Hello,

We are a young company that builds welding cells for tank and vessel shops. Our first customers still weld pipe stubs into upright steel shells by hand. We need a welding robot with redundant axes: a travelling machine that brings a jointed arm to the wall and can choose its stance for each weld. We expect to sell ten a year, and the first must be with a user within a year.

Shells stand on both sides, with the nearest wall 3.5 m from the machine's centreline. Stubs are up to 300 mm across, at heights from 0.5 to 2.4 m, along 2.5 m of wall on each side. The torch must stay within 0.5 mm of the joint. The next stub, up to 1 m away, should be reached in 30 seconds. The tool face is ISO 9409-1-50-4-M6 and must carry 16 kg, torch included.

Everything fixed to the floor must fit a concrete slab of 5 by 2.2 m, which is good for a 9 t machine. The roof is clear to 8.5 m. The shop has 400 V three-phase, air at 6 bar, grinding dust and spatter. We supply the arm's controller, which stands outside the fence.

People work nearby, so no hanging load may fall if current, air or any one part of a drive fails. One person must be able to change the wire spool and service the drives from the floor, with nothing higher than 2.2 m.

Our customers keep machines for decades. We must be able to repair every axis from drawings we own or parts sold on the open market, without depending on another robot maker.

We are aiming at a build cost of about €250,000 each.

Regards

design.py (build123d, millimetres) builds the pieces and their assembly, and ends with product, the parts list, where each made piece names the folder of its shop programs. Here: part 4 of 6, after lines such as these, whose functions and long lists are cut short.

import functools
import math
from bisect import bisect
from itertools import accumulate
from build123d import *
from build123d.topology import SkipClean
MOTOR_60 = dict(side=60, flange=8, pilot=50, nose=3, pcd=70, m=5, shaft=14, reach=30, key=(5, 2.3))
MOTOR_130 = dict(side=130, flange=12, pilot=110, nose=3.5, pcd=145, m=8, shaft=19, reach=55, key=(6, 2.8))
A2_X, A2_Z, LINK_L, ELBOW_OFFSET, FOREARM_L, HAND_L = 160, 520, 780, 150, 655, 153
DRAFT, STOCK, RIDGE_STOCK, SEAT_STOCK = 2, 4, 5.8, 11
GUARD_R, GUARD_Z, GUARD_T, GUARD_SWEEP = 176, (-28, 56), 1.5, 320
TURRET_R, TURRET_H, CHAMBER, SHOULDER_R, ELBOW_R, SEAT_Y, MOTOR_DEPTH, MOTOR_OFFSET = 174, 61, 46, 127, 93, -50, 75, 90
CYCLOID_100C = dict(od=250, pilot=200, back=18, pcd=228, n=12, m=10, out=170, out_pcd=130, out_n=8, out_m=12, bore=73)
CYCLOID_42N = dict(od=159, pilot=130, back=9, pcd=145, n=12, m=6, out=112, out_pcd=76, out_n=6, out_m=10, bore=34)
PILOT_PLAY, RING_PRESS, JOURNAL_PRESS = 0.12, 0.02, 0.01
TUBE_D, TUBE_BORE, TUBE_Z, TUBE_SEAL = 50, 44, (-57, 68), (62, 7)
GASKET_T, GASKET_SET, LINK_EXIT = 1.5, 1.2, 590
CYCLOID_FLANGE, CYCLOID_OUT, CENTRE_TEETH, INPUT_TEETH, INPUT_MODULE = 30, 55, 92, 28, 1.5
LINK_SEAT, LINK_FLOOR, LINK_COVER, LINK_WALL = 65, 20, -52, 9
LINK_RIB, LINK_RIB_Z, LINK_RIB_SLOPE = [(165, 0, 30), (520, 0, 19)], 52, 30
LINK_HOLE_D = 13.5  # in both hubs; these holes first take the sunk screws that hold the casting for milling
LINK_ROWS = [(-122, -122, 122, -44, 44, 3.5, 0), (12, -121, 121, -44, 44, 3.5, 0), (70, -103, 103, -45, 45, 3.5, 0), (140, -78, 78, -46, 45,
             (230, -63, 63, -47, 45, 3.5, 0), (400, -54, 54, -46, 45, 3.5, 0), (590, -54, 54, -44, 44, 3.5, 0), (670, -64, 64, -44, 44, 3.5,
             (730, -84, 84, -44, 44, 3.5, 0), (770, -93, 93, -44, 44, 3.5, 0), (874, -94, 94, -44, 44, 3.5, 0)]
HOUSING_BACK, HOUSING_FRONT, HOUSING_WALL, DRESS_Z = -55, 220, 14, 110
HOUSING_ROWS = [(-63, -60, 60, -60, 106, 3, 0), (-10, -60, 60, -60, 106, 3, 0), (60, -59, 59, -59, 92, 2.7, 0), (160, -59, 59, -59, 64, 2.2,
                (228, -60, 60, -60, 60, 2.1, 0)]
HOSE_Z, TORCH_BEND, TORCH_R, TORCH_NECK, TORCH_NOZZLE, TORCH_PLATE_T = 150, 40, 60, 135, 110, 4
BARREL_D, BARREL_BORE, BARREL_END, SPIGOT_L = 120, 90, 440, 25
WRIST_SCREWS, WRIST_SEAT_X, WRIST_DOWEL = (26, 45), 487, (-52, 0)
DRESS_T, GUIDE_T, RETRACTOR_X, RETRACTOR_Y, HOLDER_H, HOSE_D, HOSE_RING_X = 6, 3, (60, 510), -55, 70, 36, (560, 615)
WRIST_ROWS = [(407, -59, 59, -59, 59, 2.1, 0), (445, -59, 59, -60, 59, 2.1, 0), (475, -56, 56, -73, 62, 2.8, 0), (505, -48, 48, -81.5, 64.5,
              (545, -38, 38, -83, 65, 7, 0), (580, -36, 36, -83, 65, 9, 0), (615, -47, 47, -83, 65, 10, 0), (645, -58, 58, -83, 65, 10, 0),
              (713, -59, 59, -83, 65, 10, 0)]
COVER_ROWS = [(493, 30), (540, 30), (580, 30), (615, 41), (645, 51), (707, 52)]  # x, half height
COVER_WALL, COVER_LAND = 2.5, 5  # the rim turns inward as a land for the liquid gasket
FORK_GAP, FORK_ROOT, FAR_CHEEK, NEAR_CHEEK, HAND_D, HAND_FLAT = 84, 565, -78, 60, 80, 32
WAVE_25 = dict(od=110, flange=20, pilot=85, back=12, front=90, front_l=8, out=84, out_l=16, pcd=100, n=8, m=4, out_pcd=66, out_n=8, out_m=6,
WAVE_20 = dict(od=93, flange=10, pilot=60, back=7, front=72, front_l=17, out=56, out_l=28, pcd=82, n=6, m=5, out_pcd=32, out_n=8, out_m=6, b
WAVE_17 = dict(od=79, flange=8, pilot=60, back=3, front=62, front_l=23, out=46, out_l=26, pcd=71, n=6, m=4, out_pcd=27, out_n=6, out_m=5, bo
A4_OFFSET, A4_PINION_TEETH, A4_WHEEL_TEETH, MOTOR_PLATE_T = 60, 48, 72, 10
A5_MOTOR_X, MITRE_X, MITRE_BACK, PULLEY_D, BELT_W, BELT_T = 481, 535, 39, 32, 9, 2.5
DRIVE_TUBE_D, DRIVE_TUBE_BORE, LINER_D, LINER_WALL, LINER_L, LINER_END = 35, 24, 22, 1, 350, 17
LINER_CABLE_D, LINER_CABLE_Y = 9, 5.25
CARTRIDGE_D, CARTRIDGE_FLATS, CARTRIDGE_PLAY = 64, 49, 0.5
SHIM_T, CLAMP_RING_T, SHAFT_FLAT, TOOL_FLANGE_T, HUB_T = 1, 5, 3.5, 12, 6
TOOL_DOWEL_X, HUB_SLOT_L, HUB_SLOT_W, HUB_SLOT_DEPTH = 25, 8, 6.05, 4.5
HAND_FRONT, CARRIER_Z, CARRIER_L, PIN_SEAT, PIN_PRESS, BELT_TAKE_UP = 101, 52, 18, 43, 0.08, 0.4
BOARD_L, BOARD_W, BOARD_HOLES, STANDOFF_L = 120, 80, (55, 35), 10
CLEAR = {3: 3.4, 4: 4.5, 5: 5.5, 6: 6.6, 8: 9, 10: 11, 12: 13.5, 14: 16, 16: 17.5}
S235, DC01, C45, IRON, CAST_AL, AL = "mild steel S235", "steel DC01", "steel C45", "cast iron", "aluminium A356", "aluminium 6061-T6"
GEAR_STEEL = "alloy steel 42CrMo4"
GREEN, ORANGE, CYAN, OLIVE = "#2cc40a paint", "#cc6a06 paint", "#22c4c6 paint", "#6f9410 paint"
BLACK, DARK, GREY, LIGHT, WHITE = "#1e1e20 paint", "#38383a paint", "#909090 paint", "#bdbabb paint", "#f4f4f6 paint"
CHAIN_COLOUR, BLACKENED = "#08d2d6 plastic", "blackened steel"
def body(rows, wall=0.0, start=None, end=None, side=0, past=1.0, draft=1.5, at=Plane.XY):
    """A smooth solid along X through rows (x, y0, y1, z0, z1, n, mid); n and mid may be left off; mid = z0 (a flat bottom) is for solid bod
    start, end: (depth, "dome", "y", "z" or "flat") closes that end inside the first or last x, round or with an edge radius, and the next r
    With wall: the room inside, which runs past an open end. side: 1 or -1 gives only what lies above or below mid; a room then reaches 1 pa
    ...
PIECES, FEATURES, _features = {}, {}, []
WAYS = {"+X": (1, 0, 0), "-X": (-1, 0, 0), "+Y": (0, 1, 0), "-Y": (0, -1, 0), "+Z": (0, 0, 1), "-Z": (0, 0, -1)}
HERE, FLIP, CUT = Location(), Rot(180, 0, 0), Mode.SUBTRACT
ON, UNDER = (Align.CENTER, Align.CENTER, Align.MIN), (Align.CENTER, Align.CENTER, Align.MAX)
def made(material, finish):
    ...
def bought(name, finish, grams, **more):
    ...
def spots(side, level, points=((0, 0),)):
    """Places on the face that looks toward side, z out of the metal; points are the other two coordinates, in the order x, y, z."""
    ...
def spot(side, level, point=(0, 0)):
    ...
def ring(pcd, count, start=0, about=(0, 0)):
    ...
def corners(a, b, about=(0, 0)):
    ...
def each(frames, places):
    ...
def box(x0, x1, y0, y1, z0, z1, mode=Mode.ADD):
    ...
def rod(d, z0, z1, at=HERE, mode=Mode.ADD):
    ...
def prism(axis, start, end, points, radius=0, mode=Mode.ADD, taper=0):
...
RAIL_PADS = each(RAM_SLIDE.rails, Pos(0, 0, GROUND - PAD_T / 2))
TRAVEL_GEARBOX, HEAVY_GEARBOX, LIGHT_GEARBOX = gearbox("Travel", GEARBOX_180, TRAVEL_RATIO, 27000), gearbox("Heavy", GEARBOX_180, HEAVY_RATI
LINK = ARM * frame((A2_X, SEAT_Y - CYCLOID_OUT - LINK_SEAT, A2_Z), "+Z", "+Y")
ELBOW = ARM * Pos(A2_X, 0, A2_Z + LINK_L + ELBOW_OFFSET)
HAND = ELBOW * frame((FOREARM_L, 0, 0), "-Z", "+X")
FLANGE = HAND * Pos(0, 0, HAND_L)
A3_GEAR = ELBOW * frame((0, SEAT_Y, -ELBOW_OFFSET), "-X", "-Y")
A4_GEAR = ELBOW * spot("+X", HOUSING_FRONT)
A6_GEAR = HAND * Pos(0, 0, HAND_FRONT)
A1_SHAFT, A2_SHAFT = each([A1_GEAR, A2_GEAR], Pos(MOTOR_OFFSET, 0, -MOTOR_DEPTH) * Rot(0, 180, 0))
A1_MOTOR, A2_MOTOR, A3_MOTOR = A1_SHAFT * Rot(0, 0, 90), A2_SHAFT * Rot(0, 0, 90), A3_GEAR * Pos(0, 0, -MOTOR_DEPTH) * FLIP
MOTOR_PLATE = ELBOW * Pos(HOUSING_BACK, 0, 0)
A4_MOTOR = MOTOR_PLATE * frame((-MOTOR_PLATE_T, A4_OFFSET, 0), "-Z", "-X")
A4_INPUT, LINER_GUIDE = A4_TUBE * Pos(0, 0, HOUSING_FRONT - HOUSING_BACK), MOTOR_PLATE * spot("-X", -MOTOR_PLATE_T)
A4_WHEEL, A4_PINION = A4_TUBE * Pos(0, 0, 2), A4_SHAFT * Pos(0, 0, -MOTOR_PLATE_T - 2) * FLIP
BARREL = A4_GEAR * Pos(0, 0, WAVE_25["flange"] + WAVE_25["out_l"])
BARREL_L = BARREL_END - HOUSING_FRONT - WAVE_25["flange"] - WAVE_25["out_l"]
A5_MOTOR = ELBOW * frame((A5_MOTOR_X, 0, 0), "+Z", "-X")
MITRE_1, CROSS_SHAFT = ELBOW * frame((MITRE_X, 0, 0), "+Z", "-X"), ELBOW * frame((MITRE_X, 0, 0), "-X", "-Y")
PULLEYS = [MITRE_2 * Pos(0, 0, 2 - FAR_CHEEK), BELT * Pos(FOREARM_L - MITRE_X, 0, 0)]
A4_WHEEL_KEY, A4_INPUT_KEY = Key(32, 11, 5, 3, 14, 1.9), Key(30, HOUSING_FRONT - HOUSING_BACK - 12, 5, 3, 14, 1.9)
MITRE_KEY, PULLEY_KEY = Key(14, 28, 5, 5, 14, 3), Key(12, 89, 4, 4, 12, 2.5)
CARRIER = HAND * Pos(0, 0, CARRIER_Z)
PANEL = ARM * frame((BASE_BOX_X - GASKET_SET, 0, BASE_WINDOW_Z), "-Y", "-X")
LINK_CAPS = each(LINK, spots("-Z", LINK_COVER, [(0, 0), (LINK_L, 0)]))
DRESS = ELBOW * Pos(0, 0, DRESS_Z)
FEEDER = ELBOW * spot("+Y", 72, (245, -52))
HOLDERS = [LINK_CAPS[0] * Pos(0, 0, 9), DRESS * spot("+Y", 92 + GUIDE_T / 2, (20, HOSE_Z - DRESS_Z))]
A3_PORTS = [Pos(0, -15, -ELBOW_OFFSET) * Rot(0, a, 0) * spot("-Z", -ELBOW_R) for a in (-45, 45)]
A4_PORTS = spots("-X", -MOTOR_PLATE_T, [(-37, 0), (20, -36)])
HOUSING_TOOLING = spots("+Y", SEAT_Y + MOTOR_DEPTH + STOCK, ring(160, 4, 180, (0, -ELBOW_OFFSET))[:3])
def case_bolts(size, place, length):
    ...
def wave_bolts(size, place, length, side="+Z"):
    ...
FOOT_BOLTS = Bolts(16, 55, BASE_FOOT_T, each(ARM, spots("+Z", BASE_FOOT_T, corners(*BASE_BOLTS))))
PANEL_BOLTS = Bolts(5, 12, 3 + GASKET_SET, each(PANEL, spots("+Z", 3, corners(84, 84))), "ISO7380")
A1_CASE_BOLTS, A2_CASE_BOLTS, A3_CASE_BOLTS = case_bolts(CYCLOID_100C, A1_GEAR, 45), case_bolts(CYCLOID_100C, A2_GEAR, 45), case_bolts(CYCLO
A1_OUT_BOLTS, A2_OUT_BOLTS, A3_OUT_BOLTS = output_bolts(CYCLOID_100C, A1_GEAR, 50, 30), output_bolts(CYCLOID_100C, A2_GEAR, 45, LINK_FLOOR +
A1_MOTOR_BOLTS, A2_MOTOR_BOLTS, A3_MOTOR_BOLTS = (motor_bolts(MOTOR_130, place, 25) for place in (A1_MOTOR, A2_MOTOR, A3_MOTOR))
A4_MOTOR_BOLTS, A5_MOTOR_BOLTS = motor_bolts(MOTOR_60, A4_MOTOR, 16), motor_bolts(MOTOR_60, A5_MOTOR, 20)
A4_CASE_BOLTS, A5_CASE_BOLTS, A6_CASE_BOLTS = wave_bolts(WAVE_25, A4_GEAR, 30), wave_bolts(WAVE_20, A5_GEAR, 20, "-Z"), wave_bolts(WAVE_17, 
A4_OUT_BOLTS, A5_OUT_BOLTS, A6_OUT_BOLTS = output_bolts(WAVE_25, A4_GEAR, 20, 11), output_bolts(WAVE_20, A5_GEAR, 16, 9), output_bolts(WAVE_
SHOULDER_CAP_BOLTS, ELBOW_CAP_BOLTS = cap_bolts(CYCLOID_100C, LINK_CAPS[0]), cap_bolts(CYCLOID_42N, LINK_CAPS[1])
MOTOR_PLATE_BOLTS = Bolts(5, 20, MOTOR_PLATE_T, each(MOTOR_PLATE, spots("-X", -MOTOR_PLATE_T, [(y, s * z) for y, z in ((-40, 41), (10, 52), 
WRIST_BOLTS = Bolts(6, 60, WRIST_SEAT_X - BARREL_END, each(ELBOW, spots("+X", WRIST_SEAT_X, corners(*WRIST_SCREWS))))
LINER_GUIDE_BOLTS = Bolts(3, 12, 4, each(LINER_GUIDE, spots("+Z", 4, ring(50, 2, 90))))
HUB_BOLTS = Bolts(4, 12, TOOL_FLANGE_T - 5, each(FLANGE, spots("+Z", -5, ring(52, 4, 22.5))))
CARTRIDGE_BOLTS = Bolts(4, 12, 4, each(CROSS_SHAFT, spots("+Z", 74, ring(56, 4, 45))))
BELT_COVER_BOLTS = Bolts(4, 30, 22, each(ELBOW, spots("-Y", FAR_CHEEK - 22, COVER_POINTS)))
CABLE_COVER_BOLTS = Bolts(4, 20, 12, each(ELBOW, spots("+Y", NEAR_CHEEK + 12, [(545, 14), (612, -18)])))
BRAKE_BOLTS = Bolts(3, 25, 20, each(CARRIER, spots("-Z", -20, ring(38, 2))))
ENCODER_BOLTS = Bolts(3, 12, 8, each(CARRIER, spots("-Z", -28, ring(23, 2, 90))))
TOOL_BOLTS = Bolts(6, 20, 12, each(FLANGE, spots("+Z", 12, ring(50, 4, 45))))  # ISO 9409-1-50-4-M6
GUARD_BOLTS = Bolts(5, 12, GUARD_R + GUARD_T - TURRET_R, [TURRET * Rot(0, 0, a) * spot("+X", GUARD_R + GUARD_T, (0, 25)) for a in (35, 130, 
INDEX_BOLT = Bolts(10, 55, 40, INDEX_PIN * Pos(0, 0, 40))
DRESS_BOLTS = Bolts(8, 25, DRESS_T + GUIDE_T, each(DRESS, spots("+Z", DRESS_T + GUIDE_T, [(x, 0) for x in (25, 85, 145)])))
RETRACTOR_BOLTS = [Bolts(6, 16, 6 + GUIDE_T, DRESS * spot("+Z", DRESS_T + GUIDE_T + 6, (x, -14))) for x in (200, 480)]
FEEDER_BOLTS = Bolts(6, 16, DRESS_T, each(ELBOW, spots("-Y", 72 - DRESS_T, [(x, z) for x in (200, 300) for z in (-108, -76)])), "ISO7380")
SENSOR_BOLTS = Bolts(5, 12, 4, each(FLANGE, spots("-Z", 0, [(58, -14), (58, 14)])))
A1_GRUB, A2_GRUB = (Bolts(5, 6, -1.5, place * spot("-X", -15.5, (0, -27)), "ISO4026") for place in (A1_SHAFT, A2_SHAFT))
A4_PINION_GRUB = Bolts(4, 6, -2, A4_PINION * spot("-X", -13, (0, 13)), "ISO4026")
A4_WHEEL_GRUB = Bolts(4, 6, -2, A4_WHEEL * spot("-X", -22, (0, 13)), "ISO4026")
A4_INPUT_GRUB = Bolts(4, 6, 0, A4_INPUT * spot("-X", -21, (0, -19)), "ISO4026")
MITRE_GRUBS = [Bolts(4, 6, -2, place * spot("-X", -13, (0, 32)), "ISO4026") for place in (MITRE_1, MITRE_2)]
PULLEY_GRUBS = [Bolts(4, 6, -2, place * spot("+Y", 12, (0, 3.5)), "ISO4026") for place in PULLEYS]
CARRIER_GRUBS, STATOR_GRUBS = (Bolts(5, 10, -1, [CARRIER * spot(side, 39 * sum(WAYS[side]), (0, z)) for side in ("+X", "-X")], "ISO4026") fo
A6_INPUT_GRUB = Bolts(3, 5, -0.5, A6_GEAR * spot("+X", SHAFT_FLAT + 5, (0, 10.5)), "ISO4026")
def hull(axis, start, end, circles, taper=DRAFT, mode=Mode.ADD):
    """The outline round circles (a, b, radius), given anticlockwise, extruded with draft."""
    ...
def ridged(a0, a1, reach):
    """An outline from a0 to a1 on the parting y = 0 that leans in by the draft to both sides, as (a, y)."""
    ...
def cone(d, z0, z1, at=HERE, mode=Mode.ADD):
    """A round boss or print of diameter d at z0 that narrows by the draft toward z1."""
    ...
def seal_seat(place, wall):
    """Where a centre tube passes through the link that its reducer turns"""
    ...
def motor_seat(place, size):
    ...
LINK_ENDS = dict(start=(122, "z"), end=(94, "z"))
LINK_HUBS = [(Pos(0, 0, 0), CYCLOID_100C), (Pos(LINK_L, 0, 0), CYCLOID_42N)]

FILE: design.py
def link_ribs(wall=0):
    """The raised rib on each flank of the link; with wall, the room inside it."""
    for s in (-1, 1):
        hull("Z", s * 0.6 * LINK_RIB_Z, s * (LINK_RIB_Z - wall), [(x, y, r - wall) for x, y, r in LINK_RIB], LINK_RIB_SLOPE)


def link_prints():
    with BuildPart() as p:
        for at, size in LINK_HUBS:
            cone(size["out"] - 14, LINK_COVER - STOCK, LINK_COVER - 55, at)
    return p.solids()


@functools.cache
def link_core():
    """The room in the link, with a print through each cap's opening. It follows both ribs, so that the wall stays even."""
    prints = link_prints()
    with BuildPart() as p:
        add(body(LINK_ROWS, LINK_WALL, **LINK_ENDS))
        link_ribs(LINK_WALL)
        for at, size in LINK_HUBS:
            rod(size["out"] + 24, -60, -28, at, CUT)
            rod(size["out"] + 24, 26, 60, at, CUT)
            rod(size["out"] - 14, LINK_COVER - STOCK, LINK_SEAT - LINK_FLOOR - 3, at)
        add(prints)
    return p.part


@functools.cache
def link_skin():
    with BuildPart() as p:
        add(body(LINK_ROWS, **LINK_ENDS))
        for at, size in LINK_HUBS:
            cone(size["out"] + 26, 10, LINK_SEAT + 3 + STOCK, at)
            cone(size["out"] + 26, -10, LINK_COVER - STOCK, at)
        link_ribs()
    return p.part


@made(CAST_AL, ORANGE)
def make_link_arm():
    skin, core = link_skin(), link_core()
    with BuildPart() as p:
        add(skin)
        add(core, mode=CUT)
        for (at, size), out, cap in zip(LINK_HUBS, (A2_OUT_BOLTS, A3_OUT_BOLTS), (SHOULDER_CAP_BOLTS, ELBOW_CAP_BOLTS)):
            x, r = at.position.X, size["out"] / 2 + 14
            skim("-Z", LINK_COVER, (x - r, x + r, -r, r), STOCK)
            counterbore(at * spot("-Z", LINK_SEAT - LINK_FLOOR - 4), size["out"] - 16, 4)
            drill(out.seen_from(LINK, CLAMP_RING_T), LINK_HOLE_D, LINK_FLOOR + 3)
            cap.tap(LINK)
            skim("+Z", LINK_SEAT + 3, (x - r, x + r, -r, r), STOCK)
            register(at * Pos(0, 0, LINK_SEAT + 3), size["out"], 3)
        seal_seat(spot("+Z", LINK_SEAT), LINK_FLOOR + 4)
        zero_mark([spot("+Y", 97, (0, 58)), spot("-Y", -68, (LINK_L, 58))])
        counterbore(spot("+Z", 47, (LINK_EXIT, 0)), TUBE_D, 18)  # cable way
    return p.part


def clamp_ring(size):
    """Spreads the load of a reducer's output screws over the link's aluminium."""
    with BuildPart() as p:
        rod(size["out"] - 18, 0, CLAMP_RING_T)
        rod(size["out_pcd"] - 28, 0, CLAMP_RING_T, mode=CUT)
        drill(spots("+Z", CLAMP_RING_T, ring(size["out_pcd"], size["out_n"])), CLEAR[size["out_m"]], CLAMP_RING_T)
    return p.part


@made(C45, BLACKENED)
def make_shoulder_clamp_ring():
    return clamp_ring(CYCLOID_100C)


@made(C45, BLACKENED)
def make_elbow_clamp_ring():
    return clamp_ring(CYCLOID_42N)


def link_cap(size, bolts, place):
    d = size["out"] + 22
    with BuildPart() as p:
        turned([(d - 1, 0), (d, 0.5), (d, 4), (d - 2, 5), (d - 34, 5), (d - 50, 9)])
        bolts.clear(place)
        if size is CYCLOID_100C:
            tap(place.inverse() * HOLDERS[0], 8, 9, True)
    return p.part


@made(AL, ORANGE)
def make_shoulder_cap():
    return link_cap(CYCLOID_100C, SHOULDER_CAP_BOLTS, LINK_CAPS[0])


@made(AL, ORANGE)
def make_elbow_cap():
    return link_cap(CYCLOID_42N, ELBOW_CAP_BOLTS, LINK_CAPS[1])


SIDEWAYS = Plane((0, 0, 0), x_dir=(1, 0, 0), z_dir=(0, 1, 0))  # lofts that are parted on y = 0


@functools.cache
def housing_core():
    with BuildPart() as p:
        add(body(HOUSING_ROWS, HOUSING_WALL, past=40, at=SIDEWAYS))
        box(HOUSING_FRONT - 28, 400, -100, 100, -100, 100, CUT)
        rod(WAVE_25["pilot"] - 2 * STOCK, -40, 45, spot("+X", HOUSING_FRONT))
    return p.part


@functools.cache
def housing_skin():
    hub = ELBOW.inverse() * A3_GEAR
    with BuildPart() as web:
        for y in (-24, 24):
            hull("Y", 0, y, [(0, -ELBOW_OFFSET, ELBOW_R - 14), (165, -40, 25), (-20, -30, 25)])
        fillet([e for f in web.faces().filter_by(Axis.Y) for e in f.edges()], 16)
    with BuildPart() as drum:
        cone(2 * ELBOW_R, SEAT_Y, SEAT_STOCK, hub)
        cone(2 * ELBOW_R, SEAT_Y, -MOTOR_DEPTH - STOCK, hub)
        fillet(drum.faces().sort_by(Axis.Y)[-1].edges(), 7)
    with BuildPart() as p:
        add(body(HOUSING_ROWS, at=SIDEWAYS))
        prism("Z", -100, 100, ridged(HOUSING_BACK - 6, HOUSING_FRONT + 5, 130), mode=Mode.INTERSECT)
        add(web.part)
        add(drum.part)
        for y in (-18, 18):
            prism("Y", 0, y, oblong(0, 170, 30, DRESS_Z + STOCK), 10, taper=DRAFT)
        cone(CYCLOID_42N["pilot"] - 2 * STOCK, SEAT_STOCK + 1, -50, hub, CUT)
    return p.part


@made(CAST_AL, ORANGE)
def make_arm_housing():
    skin, core, own = housing_skin(), housing_core(), ELBOW.inverse()
    with BuildPart() as p:
        add(skin)
        add(core, mode=CUT)
        bore(own * A3_GEAR * Pos(0, 0, SEAT_STOCK + 1), 2 * ELBOW_R + 2, SEAT_STOCK + 1)
        register(own * A3_GEAR, CYCLOID_42N["pilot"], CYCLOID_42N["back"] + 3)
        A3_CASE_BOLTS.tap(ELBOW)
        drill(HOUSING_TOOLING, 7, MOTOR_DEPTH + STOCK + SEAT_STOCK)
        pocket("+Y", SEAT_Y + MOTOR_DEPTH + STOCK + 1, (-68, 68, -ELBOW_OFFSET - 68, 68 - ELBOW_OFFSET), 12, STOCK + 1)
        motor_seat(own * A3_MOTOR, MOTOR_130)
        counterbore(own * A3_MOTOR, 40, 27)
        A3_MOTOR_BOLTS.tap(ELBOW)
        pocket("-X", HOUSING_BACK - 7, (-66, 112, -62, 66), 12, 7)
        MOTOR_PLATE_BOLTS.tap(ELBOW)
        skim("+X", HOUSING_FRONT, (-62, 62, -62, 62), 6)
        bore(own * A4_GEAR, WAVE_25["pilot"], 29)
        lead_in(own * A4_GEAR, WAVE_25["pilot"])
        A4_CASE_BOLTS.tap(ELBOW)
        skim("+Z", DRESS_Z, (0, 170, -20, 20), STOCK)
        DRESS_BOLTS.tap(ELBOW)
        grease_port(A3_PORTS, 36)
        zero_mark([spot("-X", 1 - ELBOW_R, (-42, -ELBOW_OFFSET)), spot("-Z", -60, (HOUSING_FRONT - 8, 0))])
    return p.part


@functools.cache
def wrist_cores():
    """The motor's room and the fork's gap, each with its print."""
    with BuildPart() as room:
        rod(76, BARREL_END - SPIGOT_L - 70, A5_MOTOR_X - 3, spot("+X", 0))
        rod(40, A5_MOTOR_X - 3, MITRE_X, spot("+X", 0))
        rod(38, -62, 21, spot("+Y", 0, (MITRE_X, 0)))
    with BuildPart() as gap:
        prism("Z", -95, 95, oblong(FORK_ROOT, FOREARM_L + 95, -FORK_GAP / 2, FORK_GAP / 2), 8)
    return room.part, gap.part


@functools.cache
def wrist_skin():
    with BuildPart() as p:
        add(body(WRIST_ROWS, end=(58, "z"), at=SIDEWAYS))
        prism("Z", -100, 100, ridged(BARREL_END - SPIGOT_L - 5, 800, 130), mode=Mode.INTERSECT)
    return p.part

@made(CAST_AL, ORANGE)
def make_wrist_fork():
    skin, cores, own, back = wrist_skin(), wrist_cores(), ELBOW.inverse(), BARREL_END - SPIGOT_L
    with BuildPart() as p:
        add(skin)
        add(list(cores), mode=CUT)
        skim("-Y", FAR_CHEEK, (470, FOREARM_L + 60, -60, 60), 7)
        skim("+Y", NEAR_CHEEK, (450, FOREARM_L + 60, -60, 60), 7)
        skim("-X", back, (-62, 62, -62, 62), 6)
        with BuildSketch(Plane.YZ.offset(back)):
            Circle(70)
            Circle(BARREL_BORE / 2 - 0.02, mode=CUT)
        extrude(amount=SPIGOT_L, mode=CUT)
        _features.append(dict(kind="spigot", at=spot("-X", back), d=BARREL_BORE - 0.04, depth=SPIGOT_L))
        bore(spot("-X", back), 84, A5_MOTOR_X + SHIM_T - back)
        bore(own * A5_MOTOR, MOTOR_60["pilot"], 4)
        counterbore(own * A5_MOTOR, 46, MITRE_X - A5_MOTOR_X - 8)
        tap(A5_MOTOR_BOLTS.seen_from(ELBOW, A5_MOTOR_BOLTS.grip + SHIM_T), A5_MOTOR_BOLTS.m, 13)
        along, across = CARTRIDGE_D / 2 + CARTRIDGE_PLAY, CARTRIDGE_FLATS / 2 + CARTRIDGE_PLAY
        pocket("-Y", FAR_CHEEK, (MITRE_X - along, MITRE_X + along, -across, across), 12, 8)
        counterbore(spot("-Y", FAR_CHEEK + 8, (MITRE_X, 0)), 45, 94)
        for s in (-1, 1):  # the cartridge slides along this slot to tension the belt
            bore(spot("-Y", FAR_CHEEK + 8, (MITRE_X + s * BELT_TAKE_UP, 0)), 46.1, 34)
        CARTRIDGE_BOLTS.tap(ELBOW)
        bore(spot("-Y", FAR_CHEEK, (FOREARM_L, 0)), WAVE_20["od"] + 1, 18)
        bore(spot("-Y", FAR_CHEEK + 18, (FOREARM_L, 0)), WAVE_20["front"], 19)
        lead_in(spot("-Y", FAR_CHEEK + 18, (FOREARM_L, 0)), WAVE_20["front"])
        A5_CASE_BOLTS.tap(ELBOW, through=18)
        bore(spot("+Y", NEAR_CHEEK, (FOREARM_L, 0)), 55 - RING_PRESS, 13)
        bore(spot("+Y", NEAR_CHEEK - 13, (FOREARM_L, 0)), 50, 6)
        lead_in(spot("+Y", NEAR_CHEEK, (FOREARM_L, 0)), 55 - RING_PRESS)
        pocket("+Y", NEAR_CHEEK, (506, 558, -7, 7), 6.5, 30, "slot")  # cable way
        counterbore(spot("-X", A5_MOTOR_X, (36, 0)), 10, 32)
        for y, z in corners(*WRIST_SCREWS):
            pocket("+Z" if z > 0 else "-Z", math.copysign(abs(z) + 10, z), (WRIST_SEAT_X, 550, y - 9, y + 9), 4.5, 16, "slot")
        drill(spots("-X", BARREL_END, corners(*WRIST_SCREWS)), CLEAR[WRIST_BOLTS.m], WRIST_BOLTS.grip)
        dowel_hole(spot("-X", BARREL_END, WRIST_DOWEL), 6, 9)
        zero_mark(spot("-Z", -57.5, (FOREARM_L, 47)))
        BELT_COVER_BOLTS.tap(ELBOW)
        CABLE_COVER_BOLTS.tap(ELBOW)
    return p.part


def wrist_cover(side, level, depth, bolts):
    rows = [(x, -h, h, -depth, depth, 5, 0) for x, h in COVER_ROWS]
    ends = dict(start=(COVER_ROWS[0][1], "z"), end=(COVER_ROWS[-1][1], "z"), side=1, at=Plane(spot(side, level)))
    with BuildPart() as room:
        add(body(rows, COVER_WALL, **ends))
        split(bisect_by=ends["at"].offset(COVER_WALL))
    with BuildPart() as p:
        add(body(rows, **ends))
        add(room.part, mode=CUT)
        add(body(rows, COVER_LAND, **ends), mode=CUT)
        rod(12, -bolts.grip, depth - bolts.grip - 1.5, bolts.seen_from(ELBOW))
        bolts.clear(ELBOW, sunk=10)
    return p.part


@made("PA12", ORANGE)
def make_belt_cover():
    return wrist_cover("-Y", FAR_CHEEK, 28, BELT_COVER_BOLTS)


@made("PA12", ORANGE)
def make_cable_cover():
    return wrist_cover("+Y", NEAR_CHEEK, 17, CABLE_COVER_BOLTS)


# ======== Arm: turned and milled pieces ========
@made(AL, DARK)
def make_motor_plate():
    with BuildPart() as p:
        prism("X", -MOTOR_PLATE_T, 0, oblong(-58, 102, -58, 58), 34)
        motor_seat(MOTOR_PLATE.inverse() * A4_MOTOR, dict(MOTOR_60, nose=MOTOR_PLATE_T))
        bore(spot("-X", -MOTOR_PLATE_T), 36, 4)
        bore(spot("+X", 0), 42 - RING_PRESS, 7)
        lead_in(spot("+X", 0), 42 - RING_PRESS)
        MOTOR_PLATE_BOLTS.clear(MOTOR_PLATE)
        A4_MOTOR_BOLTS.tap(MOTOR_PLATE, through=MOTOR_PLATE_T)
        LINER_GUIDE_BOLTS.tap(MOTOR_PLATE, through=MOTOR_PLATE_T)
        grease_port(A4_PORTS, MOTOR_PLATE_T)
    return p.part


@made(AL, ORANGE)
def make_forearm_barrel():
    out, d = WAVE_25["out"], BARREL_D
    with BuildPart() as p:
        turned([(d - 2, -34), (d, -33), (d, BARREL_L - 2), (d - 4, BARREL_L)],
               [(113, -34), (113, -3), (out + 1, -3), (out, -2.5), (out, 0), (LINER_D + 0.1, 0), (LINER_D + 0.1, 11), (BARREL_BORE + PILOT_PLAY, 11), (BARREL_BORE + PILOT_PLAY, BARREL_L - 1), (BARREL_BORE + 2, BARREL_L)])
        A4_OUT_BOLTS.clear(BARREL)
        WRIST_BOLTS.tap(BARREL)
        dowel_hole(spot("+Z", BARREL_L, WRIST_DOWEL), 6, 8)
        zero_mark(spot("-Y", -d / 2, (0, -26)))
    return p.part


@made(AL, ORANGE)
def make_hand():
    top = CARRIER_Z + CARRIER_L
    with BuildPart() as p:
        turned([(52, -42), (70, -38), (HAND_D, -29), (HAND_D, HAND_FRONT - 0.5), (HAND_D - 1, HAND_FRONT)],
               [(0, -42), (0, -24), (44, -24), (44, 24), (54, 24), (54, CARRIER_Z), (58, CARRIER_Z), (58, top + 1), (60, top + 1), (60, HAND_FRONT - 0.5), (61, HAND_FRONT)])
        bore(spot("-Y", -HAND_D / 2), WAVE_20["out"], HAND_D / 2 - HAND_FLAT)
        bore(spot("+Y", HAND_D / 2), PIN_SEAT + 6, HAND_D / 2 - HAND_FLAT)
        bore(spot("+Y", HAND_FLAT), PIN_SEAT, 2 * HAND_FLAT - A5_OUT_BOLTS.grip)
        drill(each(A5_OUT_BOLTS.seen_from(HAND, A5_OUT_BOLTS.grip), FLIP), CLEAR[A5_OUT_BOLTS.m], A5_OUT_BOLTS.grip)
        A6_CASE_BOLTS.tap(HAND)
        CARRIER_GRUBS.tap(HAND, through=12)
        STATOR_GRUBS.tap(HAND, through=12)
        zero_mark([spot("+X", HAND_D / 2), spot("-X", -HAND_D / 2, (0, HAND_FRONT - 5))])
    return p.part


@made(C45, BLACKENED)
def make_wrist_pin():
    seat, journal = PIN_SEAT + PIN_PRESS, 30 + JOURNAL_PRESS
    with BuildPart() as p:
        turned([(PIN_SEAT - 1, -9), (seat, -8), (seat, 0), (48, 0), (48, 5), (36, 8), (36, 15), (journal, 15), (journal, 27.5), (29, 28)], broken(22, -9, 28, -1))
    return p.part


@made(C45, "steel")
def make_flange_hub():
    """Takes the reducer's screws, so that the tool flange's centring bore stays free"""
    face, back = -TOOL_FLANGE_T, -TOOL_FLANGE_T - HUB_T
    with BuildPart() as p:
        turned([*broken(63, back - 2, face), (39.97, face), (39.97, face + 1.7), (39.4, face + 2)],
               [(47, back - 2), (46, back - 1.5), (46, back), (12, back), (12, face), (36.4, face), (36.4, face + 2)])
        A6_OUT_BOLTS.clear(FLANGE)
        HUB_BOLTS.tap(FLANGE, through=HUB_T + 2)
        # The spigot centres the tool flange; its dowel only clocks it, in a radial slot.
        pocket("+Z", face, (TOOL_DOWEL_X - HUB_SLOT_L / 2, TOOL_DOWEL_X + HUB_SLOT_L / 2, -HUB_SLOT_W / 2, HUB_SLOT_W / 2), 2.5, HUB_SLOT_DEPTH, "slot")
    return p.part


@made(C45, "steel")
def make_tool_flange():
    """The tool face is ISO 9409-1-50-4-M6."""
    t = TOOL_FLANGE_T
    with BuildPart() as p:
        turned(broken(63, -t, 0), [(40.6, -t), (40, 0.3 - t), (40, -6.5), (31.5, -6.5), (31.5, -0.5), (32.5, 0)])
        HUB_BOLTS.clear(FLANGE, sunk=5)
        TOOL_BOLTS.tap(FLANGE, through=t)
        hole("ream", spot("+Z", 0, (TOOL_DOWEL_X, 0)), 6, t)
        zero_mark(spot("-X", -31.5, (0, -t / 2)))
    return p.part


@made(GEAR_STEEL, BLACKENED)
def make_input_pinion():
    tip = INPUT_MODULE * (INPUT_TEETH + 2)
    with BuildPart() as p:
        turned([*broken(tip, -55, -38), (34, -38), (34, -17.5), (33, -17)], broken(19, -55, -17, -0.5))
        hobbed(INPUT_MODULE, INPUT_TEETH, -55, -38)
        keyway(19, MOTOR_130["key"], -55, -17)
        A1_GRUB.tap(A1_SHAFT, through=9)
    return p.part


def wrist_gear(teeth, d, key, hub, grub, place):
    with BuildPart() as p:
        turned([*broken(teeth + 2, 0, 8, 0.3), (hub, 8), (hub, 17.5), (hub - 1, 18)], broken(d, 0, 18, -0.5))
        hobbed(1, teeth, 0, 8)
        keyway(d, key, 0, 18)
        grub.tap(place, through=9)
    return p.part


@made(GEAR_STEEL, BLACKENED)
def make_a4_pinion():
    return wrist_gear(A4_PINION_TEETH, 14, MOTOR_60["key"], 30, A4_PINION_GRUB, A4_PINION)


@made(GEAR_STEEL, BLACKENED)
def make_a4_wheel():
    return wrist_gear(A4_WHEEL_TEETH, 32, A4_WHEEL_KEY.way, 48, A4_WHEEL_GRUB, A4_WHEEL)


@made(C45, BLACKENED)
def make_a4_drive_tube():
    end = HOUSING_FRONT - HOUSING_BACK
    with BuildPart() as p:
        turned([(29, -7), (30 + JOURNAL_PRESS, -6.5), (30 + JOURNAL_PRESS, 0), (31.4, 0), (31.98, 0.3), (31.98, 20), (DRIVE_TUBE_D, 20), (DRIVE_TUBE_D, end - 25), (29.98, end - 25), (29.98, end - 0.5), (29, end)], [(DRIVE_TUBE_BORE, -7), (DRIVE_TUBE_BORE, end)])
        A4_WHEEL_KEY.seat()
        A4_INPUT_KEY.seat()
    return p.part


@made(C45, "steel")
def make_centre_tube():
    """Keeps the grease in a hollow reducer and the cables off its centre gear"""
    with BuildPart() as p:
        turned(broken(TUBE_D, *TUBE_Z, 1), broken(TUBE_BORE, *TUBE_Z, -1))
    return p.part


@made(AL, "aluminium")
def make_cable_liner():
    """Keeps the wrist's cables off the spinning drive tube"""
    with BuildPart() as p:
        rod(LINER_D, 0, LINER_L)
        rod(LINER_D - 2 * LINER_WALL, 0, LINER_L, mode=CUT)
    return p.part


@made("acetal (POM)", "black plastic")
def make_liner_guide():
    """The plain bearing of the liner's rear end, with a flared mouth for the cables"""
    seat, mouth = LINER_D + 0.2, LINER_D - 2 * LINER_WALL
    with BuildPart() as p:
        turned([(35, -2), (35.9, -1.5), (35.9, 0), (58, 0), (58, 4), (32, 4), (32, 17.5), (31, 18)], [(seat + 1, -2), (seat, -1.5), (seat, 13), (mouth, 13), (mouth, 14), (mouth + 6, 18)])
        LINER_GUIDE_BOLTS.clear(LINER_GUIDE)
    return p.part


@made("stainless steel 304", "steel")
def make_motor_shim():
    """Its thickness is chosen once the belt is tight, and brings the mitre gears' cones together again"""
    with BuildPart() as p:
        prism("Z", -SHIM_T, 0, centred(MOTOR_60["side"], MOTOR_60["side"]), 6)
        rod(MOTOR_60["pilot"] + 0.5, -SHIM_T, 0, mode=CUT)
        A5_MOTOR_BOLTS.through(A5_MOTOR, SHIM_T)
    return p.part


@made(AL, "aluminium")
def make_bearing_cartridge():
    """Two flats keep its flange inside the belt cover's rim"""
    seat = 28 - RING_PRESS
    with BuildPart() as p:
        turned([(45, 40), (45.97, 40.5), (45.97, 70), (CARTRIDGE_D, 70), (CARTRIDGE_D, 73.5), (CARTRIDGE_D - 1, 74)],
               [(29, 40), (seat, 40.5), (seat, 48), (24, 48), (24, 66), (seat, 66), (seat, 73.5), (29, 74)])
        for s in (-1, 1):
            pocket("+Z", 74, (-30, 30, *sorted(s * (CARTRIDGE_FLATS / 2 + y) for y in (0, 14))), 6.5, 5, "slot")
        drill(CARTRIDGE_BOLTS.seen_from(CROSS_SHAFT), 5, CARTRIDGE_BOLTS.grip)
    return p.part


@made(C45, BLACKENED)
def make_cross_shaft():
    with BuildPart() as p:
        turned([(13, 18), (13.98, 18.5), (13.98, MITRE_BACK), (16, MITRE_BACK), (16, 40), (12 + JOURNAL_PRESS, 40), (12 + JOURNAL_PRESS, 74), (11.98, 75), (11.98, 97.5), (11, 98)])
        MITRE_KEY.seat()
        PULLEY_KEY.seat()
    return p.part


@made(AL, "aluminium")
def make_pulley_spacer():
    with BuildPart() as p:
        turned(broken(16, 0, 6, 0.3), [(12.2, 0), (12.2, 6)])
    return p.part


@made(AL, "aluminium")
def make_a6_bearing_carrier():
    seat = 22 - RING_PRESS / 2
    with BuildPart() as p:
        turned(broken(57.97, 0, CARRIER_L), [(23, 0), (seat, 0.5), (seat, 6), (19, 6), (19, 12), (seat, 12), (seat, CARRIER_L - 0.5), (23, CARRIER_L)])
        BRAKE_BOLTS.tap(CARRIER)
        drill(spot("+Z", CARRIER_L, (0, 24.5)), 4.5, CARRIER_L)
    return p.part


@made(C45, BLACKENED)
def make_a6_rotor_shaft():
    with BuildPart() as p:
        turned([(7, -26), (7.96, -25.5), (7.96, 0), (9.4, 0), (10 + JOURNAL_PRESS / 2, 0.3), (10 + JOURNAL_PRESS / 2, CARRIER_L), (13.5, CARRIER_L), (13.5, 20), (12, 20), (12, 44), (7.96, 44), (7.96, 61.5), (7, 62)])
        for z in ((-32, -1.5), (55, 76)):  # flats for the brake's hub and the wave generator
            pocket("+X", 4, (-9, 9, *z), 4.5, 4 - SHAFT_FLAT, "slot")
    return p.part


@made(C45, ORANGE)
def make_index_pin():
    """The A1 zero mark, which stands over the dot on the base."""
    with BuildPart() as p:
        turned(broken(36, 0, 60, 2), [(11, 0), (11, 40), (18, 40), (18, 60)])
    return p.part


# ======== Arm: sheet pieces ========
PLUGS = each(PANEL, spots("+Z", 3, [(-36, -42), (36, -42)]))
PANEL_EARTH = PANEL * Pos(0, -64, 0) * FLIP
ARM_BOARD = PANEL * Pos(0, 30, -STANDOFF_L + 3) * FLIP


@made(DC01, DARK)
def make_connector_panel():
    with BuildPart() as p:
        prism("Z", 0, 3, centred(190, 190), 10)
        PANEL_BOLTS.clear(PANEL)
        rod(32.5, -3, 0, each(PANEL.inverse(), PLUGS), CUT)
        hole("ream", spots("+Z", 3, corners(*BOARD_HOLES, about=(0, 30))), 4.2, 3)
    return p.part


@made("rubber NBR", "black rubber")
def make_panel_gasket():
    with BuildPart() as p:
        prism("Z", -GASKET_T, 0, centred(190, 190), 10)
        prism("Z", -GASKET_T, 0, centred(144, 152), 12, CUT)
        PANEL_BOLTS.clear(PANEL, depth=PANEL_BOLTS.grip + GASKET_T)
    return p.part


@made(DC01, BLACK)
def make_feeder_bracket():
    y, t = 72 - DRESS_T / 2, DRESS_T / 2
    with BuildPart() as p:
        folded("X", 0, 320, [(-40, t), (y, t), (y, -DRESS_Z - 120)], DRESS_T)
        prism("Z", -300, 10, oblong(-40, 180, 30, 120), 20, CUT)
        DRESS_BOLTS.clear(DRESS)
        FEEDER_BOLTS.clear(DRESS)
        RETRACTOR_BOLTS[0].tap(DRESS, through=DRESS_T)
    return p.part


@made("aluminium 5052-H32", BLACK)
def make_hose_guide():
    web = DRESS_T + GUIDE_T / 2
    with BuildPart() as p:
        folded("X", -20, 510, [(-92, 74), (-92, web), (92, web), (92, 74)], GUIDE_T)
        for bolts in (DRESS_BOLTS, *RETRACTOR_BOLTS):
            bolts.clear(DRESS)
        drill(DRESS.inverse() * HOLDERS[1], CLEAR[8], GUIDE_T)
        break_edges(p, "Z", p.edges().filter_by(Axis.X).group_by(Axis.Z)[-1])
    return p.part


@made("aluminium 7075-T6", "aluminium")
def make_torch_plate():
    """Carries the seam sensor on one side of the torch, and the hose's end on the other."""
    with BuildPart() as p:
        hull("Z", 0, TORCH_PLATE_T, [(45, 0, 32), (-HOSE_Z, 0, 32)], 0)
        rod(32.5, 0, TORCH_PLATE_T, [HERE, Pos(-HOSE_Z, 0, 0)], CUT)
        TOOL_BOLTS.clear(FLANGE)
        SENSOR_BOLTS.clear(FLANGE)
        hole("ream", spot("+Z", TORCH_PLATE_T, (TOOL_DOWEL_X, 0)), 6.1, TORCH_PLATE_T)
    return p.part


# ======== Arm: bought units inside ========
def collar(d, z0, z1):
    return [(d, z0), (d + 8, z0), (d + 8, z1), (d, z1)]


def cycloid_case(size):
    with BuildPart() as p:
        turned([*broken(size["pilot"] - 0.03, -size["back"], 0)[:2], (size["pilot"] - 0.03, 0), *broken(size["od"], 0, CYCLOID_FLANGE, 1), (size["pilot"], CYCLOID_FLANGE), (size["pilot"], 46)],
               [(size["out"] + 0.2, -size["back"]), (size["out"] + 0.2, 4.9), (size["out"] + 10.2, 4.9), (size["out"] + 10.2, 25.1), (size["out"] + 0.2, 25.1), (size["out"] + 0.2, 38), (size["out"] + 12, 38), (size["out"] + 12, 46)])
        case_bolts(size, HERE, 45).clear()
    return p.part

def cycloid_output(size):
    with BuildPart() as p:
        d = size["out"] - 0.03
        turned([(d, 2 - size["back"]), (d, 5), (d + 10, 5), (d + 10, 25), (d, 25), *broken(d, 0, CYCLOID_OUT)[2:]], [(size["bore"], 2 - size["back"]), *collar(size["bore"], 9.9, 20.1), (size["bore"], CYCLOID_OUT)])
        tap(spots("+Z", CYCLOID_OUT, ring(size["out_pcd"], size["out_n"])), size["out_m"], 24)
    return p.part


def lip_seal(d, od, z0, z1):
    """Drawn free: its rim is 0.2 over its seat, and its lip 0.6 under its shaft."""
    with BuildPart() as p:
        turned([(od + 0.2, z0), (od + 0.2, z1)], [(od - 4, z0), (od - 4, z1 - 3), (d - 0.6, z0 + 2), (d + 0.4, z1)])
    return p.part


# The reducers' screw circles are evenly spaced, and are to be matched to the maker's drawing
RV_100C, RV_42N = "hollow cycloidal reducer RV-100C, 36.75:1, with main bearings and centre gear", "cycloidal reducer RV-42N, 126:1, with main bearings and input gear"


@bought(RV_100C, BLACKENED, 9000)
def make_hollow_reducer_case():
    return cycloid_case(CYCLOID_100C)


@bought(RV_100C, "steel", 9300)
def make_hollow_reducer_output():
    return cycloid_output(CYCLOID_100C)


@bought(RV_100C, "steel", 1700)
def make_centre_gear():
    with BuildPart() as p:
        turned([(INPUT_MODULE * (CENTRE_TEETH + 2), -35), (INPUT_MODULE * (CENTRE_TEETH + 2), -21), (80, -21), (80, -16.1), (72.9, -16.1), *collar(72.9, 10, 20), (72.9, 50)], [(56, -35), (56, 50)])
        hobbed(INPUT_MODULE, CENTRE_TEETH, -35, -21)
    return p.part


@bought("lip seal 170 x 182 x 8, NBR", "black rubber", 40, material="rubber NBR")
def make_large_lip_seal():
    return lip_seal(CYCLOID_100C["out"], CYCLOID_100C["out"] + 12, 38, 46)


@bought("lip seal 112 x 124 x 8, NBR", "black rubber", 25, material="rubber NBR")
def make_small_lip_seal():
    return lip_seal(CYCLOID_42N["out"], CYCLOID_42N["out"] + 12, 38, 46)


@bought("lip seal 50 x 62 x 7, NBR", "black rubber", 9, material="rubber NBR")
def make_tube_lip_seal():
    return lip_seal(TUBE_D, TUBE_SEAL[0], CYCLOID_OUT, CYCLOID_OUT + TUBE_SEAL[1])


@bought("blanking plug 6.6", "black rubber", 0.5, material="rubber EPDM")
def make_blanking_plug():
    with BuildPart() as p:
        turned([(6.2, -8), (7.4, -6), (7.4, 0), (10, 0), (9, 1.5)])
    return p.part


@bought("hexagon socket screw plug M8, with sealant", BLACKENED, 2)
def make_screw_plug():
    with BuildPart() as p:
        turned(broken(8, -9, -1))
        prism("Z", -5, -1, ring(4 / math.cos(math.pi / 6), 6), mode=CUT)
        _features.append(dict(kind="stud", at=Pos(0, 0, -1), d=8, depth=8))
    return p.part


@bought(RV_42N, BLACKENED, 2900)
def make_elbow_reducer_case():
    return cycloid_case(CYCLOID_42N)


@bought(RV_42N, "steel", 3000)
def make_elbow_reducer_output():
    return cycloid_output(CYCLOID_42N)


@bought(RV_42N, "steel", 450)
def make_elbow_input_gear():
    with BuildPart() as p:
        turned([(38, -62), (38, -7.1), (33.9, -7.1), *collar(33.9, 10, 20), (33.9, 48)], [(19, -62), (19, -19), (0, -19), (0, 48)])
        keyway(19, MOTOR_130["key"], -62, -19)
    return p.part


def wave_case(size):
    f, top = size["flange"], size["flange"] + size["front_l"]
    back = size["out"] + (0.2 if size is WAVE_17 else -11.8)  # the smallest is open, and goes on over its wave generator
    with BuildPart() as p:
        turned([(size["pilot"] - 0.03, -size["back"]), (size["pilot"] - 0.03, 0), *broken(size["od"], 0, f), (size["front"] - 0.03, f), (size["front"] - 0.03, top)],
               [(back, -size["back"]), (back, -0.1), (size["out"] + 0.2, 0), (size["out"] + 0.2, top - 7.1), (size["out"] + 3.2, top - 7.1),
                (size["out"] + 3.2, top - 2.9), (size["out"] + 0.2, top - 2.9), (size["out"] + 0.2, top)])
        wave_bolts(size, HERE, 30).clear()
    return p.part


def flexspline(size):
    d, top, end = size["out"] - 0.03, size["flange"] + size["front_l"], size["flange"] + size["out_l"]
    with BuildPart() as p:
        turned([(d, 0.1), (d, top - 7), (d + 3, top - 7), (d + 3, top - 3), (d, top - 3), *broken(d, 0, end)[2:]], [(d - 3, 0.1), (d - 3, end - 16), (size["bore"], end - 16), (size["bore"], end)])
        tap(spots("+Z", end, ring(size["out_pcd"], size["out_n"])), size["out_m"], 11)
    return p.part


SHG_25, CSG_20, CSG_17 = (f"strain wave reducer {name}, with crossed-roller output bearing and seals" for name in ("SHG-25-50-2UH", "CSG-20-80-2UJ", "CSG-17-50-2UH"))


@bought(SHG_25, "steel", 700)
def make_a4_reducer_case():
    return wave_case(WAVE_25)


@bought(SHG_25, "steel", 480)
def make_a4_flexspline():
    return flexspline(WAVE_25)


@bought(SHG_25, "steel", 260)
def make_a4_wave_generator():
    with BuildPart() as p:
        turned([(42, -25), (42, 0.1), (WAVE_25["out"] - 3.2, 0.1), (WAVE_25["out"] - 3.2, 10)], [(30, -25), (30, 10)])
        keyway(30, A4_INPUT_KEY.way, -25, 10)
        A4_INPUT_GRUB.tap(A4_INPUT, through=7)
    return p.part


@bought(CSG_20, "steel", 520)
def make_a5_reducer_case():
    return wave_case(WAVE_20)


@bought(CSG_20, "steel", 310)
def make_a5_flexspline():
    return flexspline(WAVE_20)


@bought(CSG_20, "steel", 150)
def make_a5_wave_generator():
    with BuildPart() as p:
        turned([(11, -28), (12, -27.5), (12, -10), (18, -10), (18, 0.1), (WAVE_20["out"] - 3.2, 0.1), (WAVE_20["out"] - 3.2, 9)])
        box(0, 7.5, -1.99, 1.99, -26, -14)
    return p.part


@bought(CSG_17, ORANGE, 400)
def make_a6_reducer_case():
    return wave_case(WAVE_17)


@bought(CSG_17, "steel", 200)
def make_a6_flexspline():
    return flexspline(WAVE_17)


@bought(CSG_17, "steel", 80)
def make_a6_wave_generator():
    with BuildPart() as p:
        turned([(18, -5), (18, 0.1), (WAVE_17["out"] - 3.2, 0.1), (WAVE_17["out"] - 3.2, 8), (18, 8), (18, 13)], [(8, -5), (8, 13)])
        A6_INPUT_GRUB.tap(A6_GEAR, through=6)
    return p.part


SERVO_3000, SERVO_1500, SERVO_400 = (f"AC servo motor {rating}, with 24 V holding brake and absolute encoder" for rating in ("400 V 3 kW 9.5 Nm", "400 V 1.5 kW 4.8 Nm", "400 V 400 W 1.27 Nm"))


@bought(SERVO_3000, DARK, 13500)
def make_main_motor():
    return motor_case(MOTOR_130, 255)


@bought(SERVO_3000, "steel", 3500)
def make_main_rotor():
    return motor_rotor(MOTOR_130, 255)


@bought(SERVO_1500, BLACK, 7000)
def make_elbow_motor():
    return motor_case(MOTOR_130, 190)


@bought(SERVO_1500, "steel", 2000)
def make_elbow_rotor():
    return motor_rotor(MOTOR_130, 190)


@bought(SERVO_400, BLACK, 1400)
def make_wrist_motor():
    return motor_case(MOTOR_60, 170)


@bought(SERVO_400, "steel", 500)
def make_wrist_rotor():
    return motor_rotor(MOTOR_60, 170)


FRAMELESS, BRAKE, ENCODER = "frameless servo motor 60 x 25, 200 W 0.64 Nm", "spring-applied brake 24 V 6 W 0.8 Nm, its disc floating on a hub with a D bore", "absolute kit encoder 5 V, 8 mm bore, with keyed socket"


@bought(FRAMELESS, "copper", 290)
def make_a6_stator():
    with BuildPart() as p:
        turned(broken(59.96, 19, 43), [(31, 19), (31, 43)])
        for s in (-1, 1):  # grooves for the screws that keep it from turning
            box(s * 29, s * 31, -2.6, 2.6, 19, 43, CUT)
    return p.part


@bought(FRAMELESS, "steel", 100)
def make_a6_rotor():
    with BuildPart() as p:
        turned(broken(30, 20, 43), [(12.04, 20), (12.04, 43)])
    return p.part


@bought(BRAKE, BLACKENED, 170)
def make_a6_brake():
    with BuildPart() as p:
        turned(broken(44, -20, 0), [(10, -20), (10, -8.3), (31, -8.3), (31, 0)])
        BRAKE_BOLTS.clear(CARRIER)
        ENCODER_BOLTS.tap(CARRIER)
    return p.part


@bought(BRAKE, "steel", 25)
def make_a6_brake_disc():
    with BuildPart() as p:
        turned([(30, -8), (30, -4), (13, -4), (13, 0)], [(8, -8), (8, 0)])
        box(SHAFT_FLAT + 0.02, 5, -3, 3, -8, -2)
    return p.part


@bought(ENCODER, "black plastic", 12)
def make_a6_encoder():
    with BuildPart() as p:
        turned(broken(30, -28, -20), [(0, -28), (0, -26.5), (17, -26.5), (17, -20)])
        ENCODER_BOLTS.clear(CARRIER)
    return p.part


@bought(ENCODER, "steel", 4)
def make_a6_encoder_disc():
    with BuildPart() as p:
        turned([(16, -26), (16, -21)], [(8, -26), (8, -21)])
    return p.part


@bought("mitre gear, module 2, 20 teeth, bore 14, hardened", "steel", 120)
def make_mitre_gear():
    """Its cone's apex is the origin."""
    module, teeth, slant = 2, 20, 20 * math.sqrt(2)
    flank = [(math.tan(math.pi / 4 + math.atan(h / slant)), half_tooth(module, slant, slant + h, 0.2) * math.sqrt(2)) for h in (-2.5, -1.2, 0, 1, 2)]
    tooth = [(r, -a) for r, a in flank] + flank[::-1]
    with BuildPart() as blank:
        turned([(22, 15.5), (28, 12.5), (43, 18.6), (35, 22.6), (30, 22.6), (30, MITRE_BACK)], [(14, 15.5), (14, MITRE_BACK)])
    with BuildPart() as p:
        for z in (12, MITRE_BACK + 1):
            with BuildSketch(Plane.XY.offset(z)):
                Polygon(*[polar(r * z, a + k * math.tau / teeth) for k in range(teeth) for r, a in tooth], align=None)
        loft(ruled=True)
        add(blank.part, mode=Mode.INTERSECT)
        keyway(14, MITRE_KEY.way, 12, MITRE_BACK)
        MITRE_GRUBS[0].tap(MITRE_1, through=9)
    return p.part


def pulley(rim):
    """It and its belt are drawn without their teeth"""
    with BuildPart() as p:
        turned([(28, 0), (28, 7), *rim], [(12, 0), (12, 19)])
        keyway(12, PULLEY_KEY.way, 0, 19)
        PULLEY_GRUBS[0].tap(PULLEYS[0], through=9)
    return p.part


@bought("timing pulley HTD 5M, 21 teeth, with flanges, bore 12 with keyway", "aluminium", 32)
def make_pulley():
    return pulley([(36, 7), (36, 8), (PULLEY_D, 8), (PULLEY_D, 18), (36, 18), (36, 19)])


@bought("timing pulley HTD 5M, 21 teeth, without flanges, bore 12 with keyway", "aluminium", 30)
def make_plain_pulley():
    """The belt is hung on the flanged pulley and slid onto this one."""
    return pulley([(PULLEY_D, 7), (PULLEY_D, 18), (PULLEY_D - 2, 19)])


@bought("timing belt HTD 345-5M-9", "black rubber", 12, material="rubber")
def make_belt():
    with BuildPart() as p:
        with BuildSketch(Plane.XY.offset(8.5)):
            with Locations(((FOREARM_L - MITRE_X) / 2, 0)):
                SlotCenterToCenter(FOREARM_L - MITRE_X, PULLEY_D + 2 * BELT_T)
                SlotCenterToCenter(FOREARM_L - MITRE_X, PULLEY_D, mode=CUT)
        extrude(amount=BELT_W)
    return p.part


def bulkhead():
    with BuildPart() as p:
        turned([(32, -18), (32, 0), (52, 0), (52, 22), (60, 24), (60, 62), (40, 90)])
        _features.append(dict(kind="stud", at=HERE, d=32, depth=18))
    return p.part


@bought("keyed circular bulkhead connector, size M32, 630 V 30 A, with plug", BLACK, 220)
def make_bulkhead_plug():
    return bulkhead()


@bought("keyed circular bulkhead connector, size M32, screened, for encoders and sensors, with plug", BLACK, 200)
def make_data_plug():
    return bulkhead()


@bought("gland lock nut M32x1.5", "nickel", 22)
def make_plug_nut():
    with BuildPart() as p:
        prism("Z", 0, 5, ring(44, 6))
        tap(spot("+Z", 5), 32, 5, True)
    return p.part


@bought("self-adhesive rubber washer 5.5 x 10 x 2", "black rubber", 0.15, material="rubber EPDM")
def make_guard_pad():
    with BuildPart() as p:
        rod(10, 0, GUARD_R - TURRET_R)
        rod(CLEAR[GUARD_BOLTS.m], 0, GUARD_R - TURRET_R, mode=CUT)
    return p.part


@bought("sealing end grommet for a 22 tube, with two entries for 9 cables", "black rubber", 3, material="rubber NBR")
def make_liner_bush():
    """Shuts the wrist off from the liner's open rear end, and grips both cables"""
    with BuildPart() as p:
        rod(LINER_D + 4, -5, 4)
        rod(LINER_D + 0.1, -5, 0, mode=CUT)
        rod(LINER_CABLE_D, 0, 4, spots("+Z", 0, ring(2 * LINER_CABLE_Y, 2)), CUT)
    return p.part


@bought("hose retractor for a 36 hose: closed sleeve with a return spring of 60 N and 300 stroke", "black plastic", 1100)
def make_hose_retractor():
    axis, foot = spot("+X", 0, (RETRACTOR_Y, HOSE_Z - DRESS_Z)), DRESS_T + GUIDE_T
    with BuildPart() as p:
        rod(58, *RETRACTOR_X, axis)
        for bolts in RETRACTOR_BOLTS:
            x = bolts.seen_from(DRESS)[0].position.X
            prism("Z", foot, foot + 6, oblong(x - 20, x + 20, RETRACTOR_Y - 20, -4), 4)
            bolts.clear(DRESS)
        rod(HOSE_D + 2, *RETRACTOR_X, axis, CUT)
    return p.part


@bought("swivelling hose holder 40, hinged, with rubber insert and M8 stud", "black plastic", 140)
def make_hose_holder():
    eye = spot("+X", 0, (0, HOLDER_H))
    with BuildPart() as p:
        turned([(8, -12), (8, 0), (36, 0), (36, 8), (20, 14), (20, HOLDER_H - 22)])
        _features.append(dict(kind="stud", at=HERE, d=8, depth=12))
        rod(58, -16, 16, eye)
        rod(40, -16, 16, eye, CUT)
    return p.part


@bought("split protector ring for a 36 hose", "#4c4c50 plastic", 30, material="PA6")
def make_hose_ring():
    with BuildPart() as p:
        turned([(44, -15), (56, -6), (56, 6), (44, 15)], [(HOSE_D, -15), (HOSE_D, 15)])
    return p.part


@bought("hose end fitting M32 for a 36 hose, swivelling", "black plastic", 90)
def make_hose_end():
    with BuildPart() as p:
        turned([(32, -14), (32, 0), (62, 0), (62, 30), (46, 40)], [(26, -14), (26, 10), (HOSE_D, 10), (HOSE_D, 40)])
        _features.append(dict(kind="stud", at=HERE, d=32, depth=14))
    return p.part


@bought("robot wire feeder, four rolls, 42 V 120 W", GREY, 4200)
def make_wire_feeder():
    with BuildPart() as p:
        prism("Z", 0, 110, centred(150, 136), 14)
        fillet(p.faces().sort_by(Axis.Z)[-1].edges(), 6)
        turned([(56, 110), (56, 118), (48, 122)])
        FEEDER_BOLTS.tap(FEEDER)
    return p.part


@bought("water-cooled MIG torch 500 A, 40 degree neck, on a collision sensor for ISO 9409-1-50-4-M6", "#d8d8d8 paint", 1900)
def make_torch():
    turn = math.radians(TORCH_BEND)
    knee = Pos(-TORCH_R * (1 - math.cos(turn)), 0, TORCH_NECK + TORCH_R * math.sin(turn)) * Rot(0, -TORCH_BEND, 0)
    with BuildPart() as p:
        turned([(30.5, -5), (31.47, -4.5), (31.47, 4), (63, 4), (63, 12), (36, 12), (36, 70), (30, 76), (30, 112), (18, 120), (18, TORCH_NECK)])
        with BuildSketch(Plane.XY.offset(TORCH_NECK)):
            Circle(9)
        revolve(axis=Axis((-TORCH_R, 0, TORCH_NECK), (0, -1, 0)), revolution_arc=TORCH_BEND)
        rod(18, 0, 40, knee)
        with Locations(knee * Pos(0, 0, 40)):
            Cone(13, 9, TORCH_NOZZLE - 40, align=ON)
        rod(22, 0, 34, spot("-X", 0, (0, 52)))
        TOOL_BOLTS.clear(FLANGE)
        drill(spot("+Z", 12, (TOOL_DOWEL_X, 0)), 6.1, 8)
    return p.part


@bought("laser seam sensor 24 V 8 W", BLACK, 700)
def make_seam_sensor():
    with BuildPart() as p:
        prism("Y", -24, 24, [(44, 4), (76, 4), (76, 40), (68, 50), (62, 150), (24, 150), (24, 90), (44, 50)])
        fillet(p.edges().filter_by(Axis.Y), 4)
        SENSOR_BOLTS.tap(FLANGE)
    return p.part


# ======== Assembly ========
UP, DOWN, LEFT, RIGHT, FRONT, BEHIND = (WAYS[k] for k in ("+Z", "-Z", "-X", "+X", "-Y", "+Y"))
BODIES, JOINS, ORDER, BOUNDS = {"track": []}, [], [], {}
# What is built aside: the group that it goes into, the way it comes from and how far, or its path.
GROUPS = {"floor tray": (None, UP, 200), "deck": (None, UP, 400), "slewing ring": (None, UP, 400), "column": (None, UP, 400), "boom": (None, BEHIND, 900), "carriage": (None, BEHIND, 800), "ram": ("carriage", BEHIND, 700),
          "cabinet": (None, UP, 800), "chain wall": (None, LEFT, 400), "chain foot": (None, RIGHT, 400), "arm": (None, DOWN, 400), "turret": ("arm", DOWN, 200), "A1 motor": ("arm", DOWN, 330),
          "A2 motor": ("arm", FRONT, 200), "link": ("arm", BEHIND, 200), "elbow": ("arm", FRONT, 400), "A4 motor": ("elbow", LEFT, 120), "A4 reducer": ("elbow", RIGHT, 330), "A4 tube": ("A4 reducer", LEFT, 100),
          "wrist": ("arm", RIGHT, 260), "A5 motor": ("wrist", LEFT, 200), "cartridge": ("wrist", BEHIND, 120), "A6 motor": ("wrist", RIGHT, 160), "tool flange": ("wrist", RIGHT, 80),
          "cross shaft": ("cartridge", FRONT, 100), "A6 shaft": ("A6 motor", RIGHT, 100),
          "travel drive": (None, UP, 300), "lift drive": (None, LEFT, 700), "cross drive": (None, BEHIND, 300), "ram drive": (None, LEFT, 600),
          "panel": ("arm", LEFT, 120), "adapter": ("arm", UP, 120), "motor plate": ("elbow", LEFT, 100), "feeder": ("arm", DOWN, 320), "door": (None, [(12, 0, 0), (0, -300, 0)], None)}
STEPS = {None: ORDER}


def steps(group):
    if group not in STEPS:
        parent, way, travel = GROUPS[group]
        STEPS[group] = []
        steps(parent).extend([{"group": group, "steps": STEPS[group]}, {"put": ["@" + group], **({"from": way, "travel": travel} if travel else {"path": way})}])
    return STEPS[group]


def copies(name):
    return [copy for copy in BOUNDS if copy.rpartition("-")[0] == name]


def put(make, body, places, way="+Z", travel=None, group=None, along=False, **joins):
    """Copies of a piece on a body. way is where they come from: a direction, or an axis of their own. along: in one step with the piece before.
    joins name the pieces that they are joined to where they touch."""
    shape, placed = make(), []
    bounds = shape.bounding_box(optimal=False)
    hull_box = Solid.make_box(*bounds.size, Plane(bounds.min))
    for place in each(HERE, places):
        name = f"{make.piece}-{len(copies(make.piece)) + 1}"
        near = hull_box.moved(place).bounding_box()
        for kind, others in joins.items():
            JOINS.extend([name, other, kind] for title in others.split(", ") for other in copies(title)
                         if all(a < d + 0.5 and c < b + 0.5 for a, b, c, d in zip(near.min, near.max, BOUNDS[other].min, BOUNDS[other].max)))
        BOUNDS[name] = near
        BODIES.setdefault(body, []).append(name)
        come = [round(v, 6) for v in (place * Pos(WAYS[way])).position - place.position] if isinstance(way, str) else list(way)
        if along or placed and steps(group)[-1]["from"] == come:
            steps(group)[-1]["put"].append(name)
        else:
            steps(group).append({"put": [name], "from": come, "travel": travel or round(sum(abs(w) * s for w, s in zip(come, near.size)) + 60)})
        placed.append(place * shape)
    return placed


def fasten(bolts, body, group=None, travel=None):
    return put(bolts.make, body, bolts.places, group=group, travel=travel)
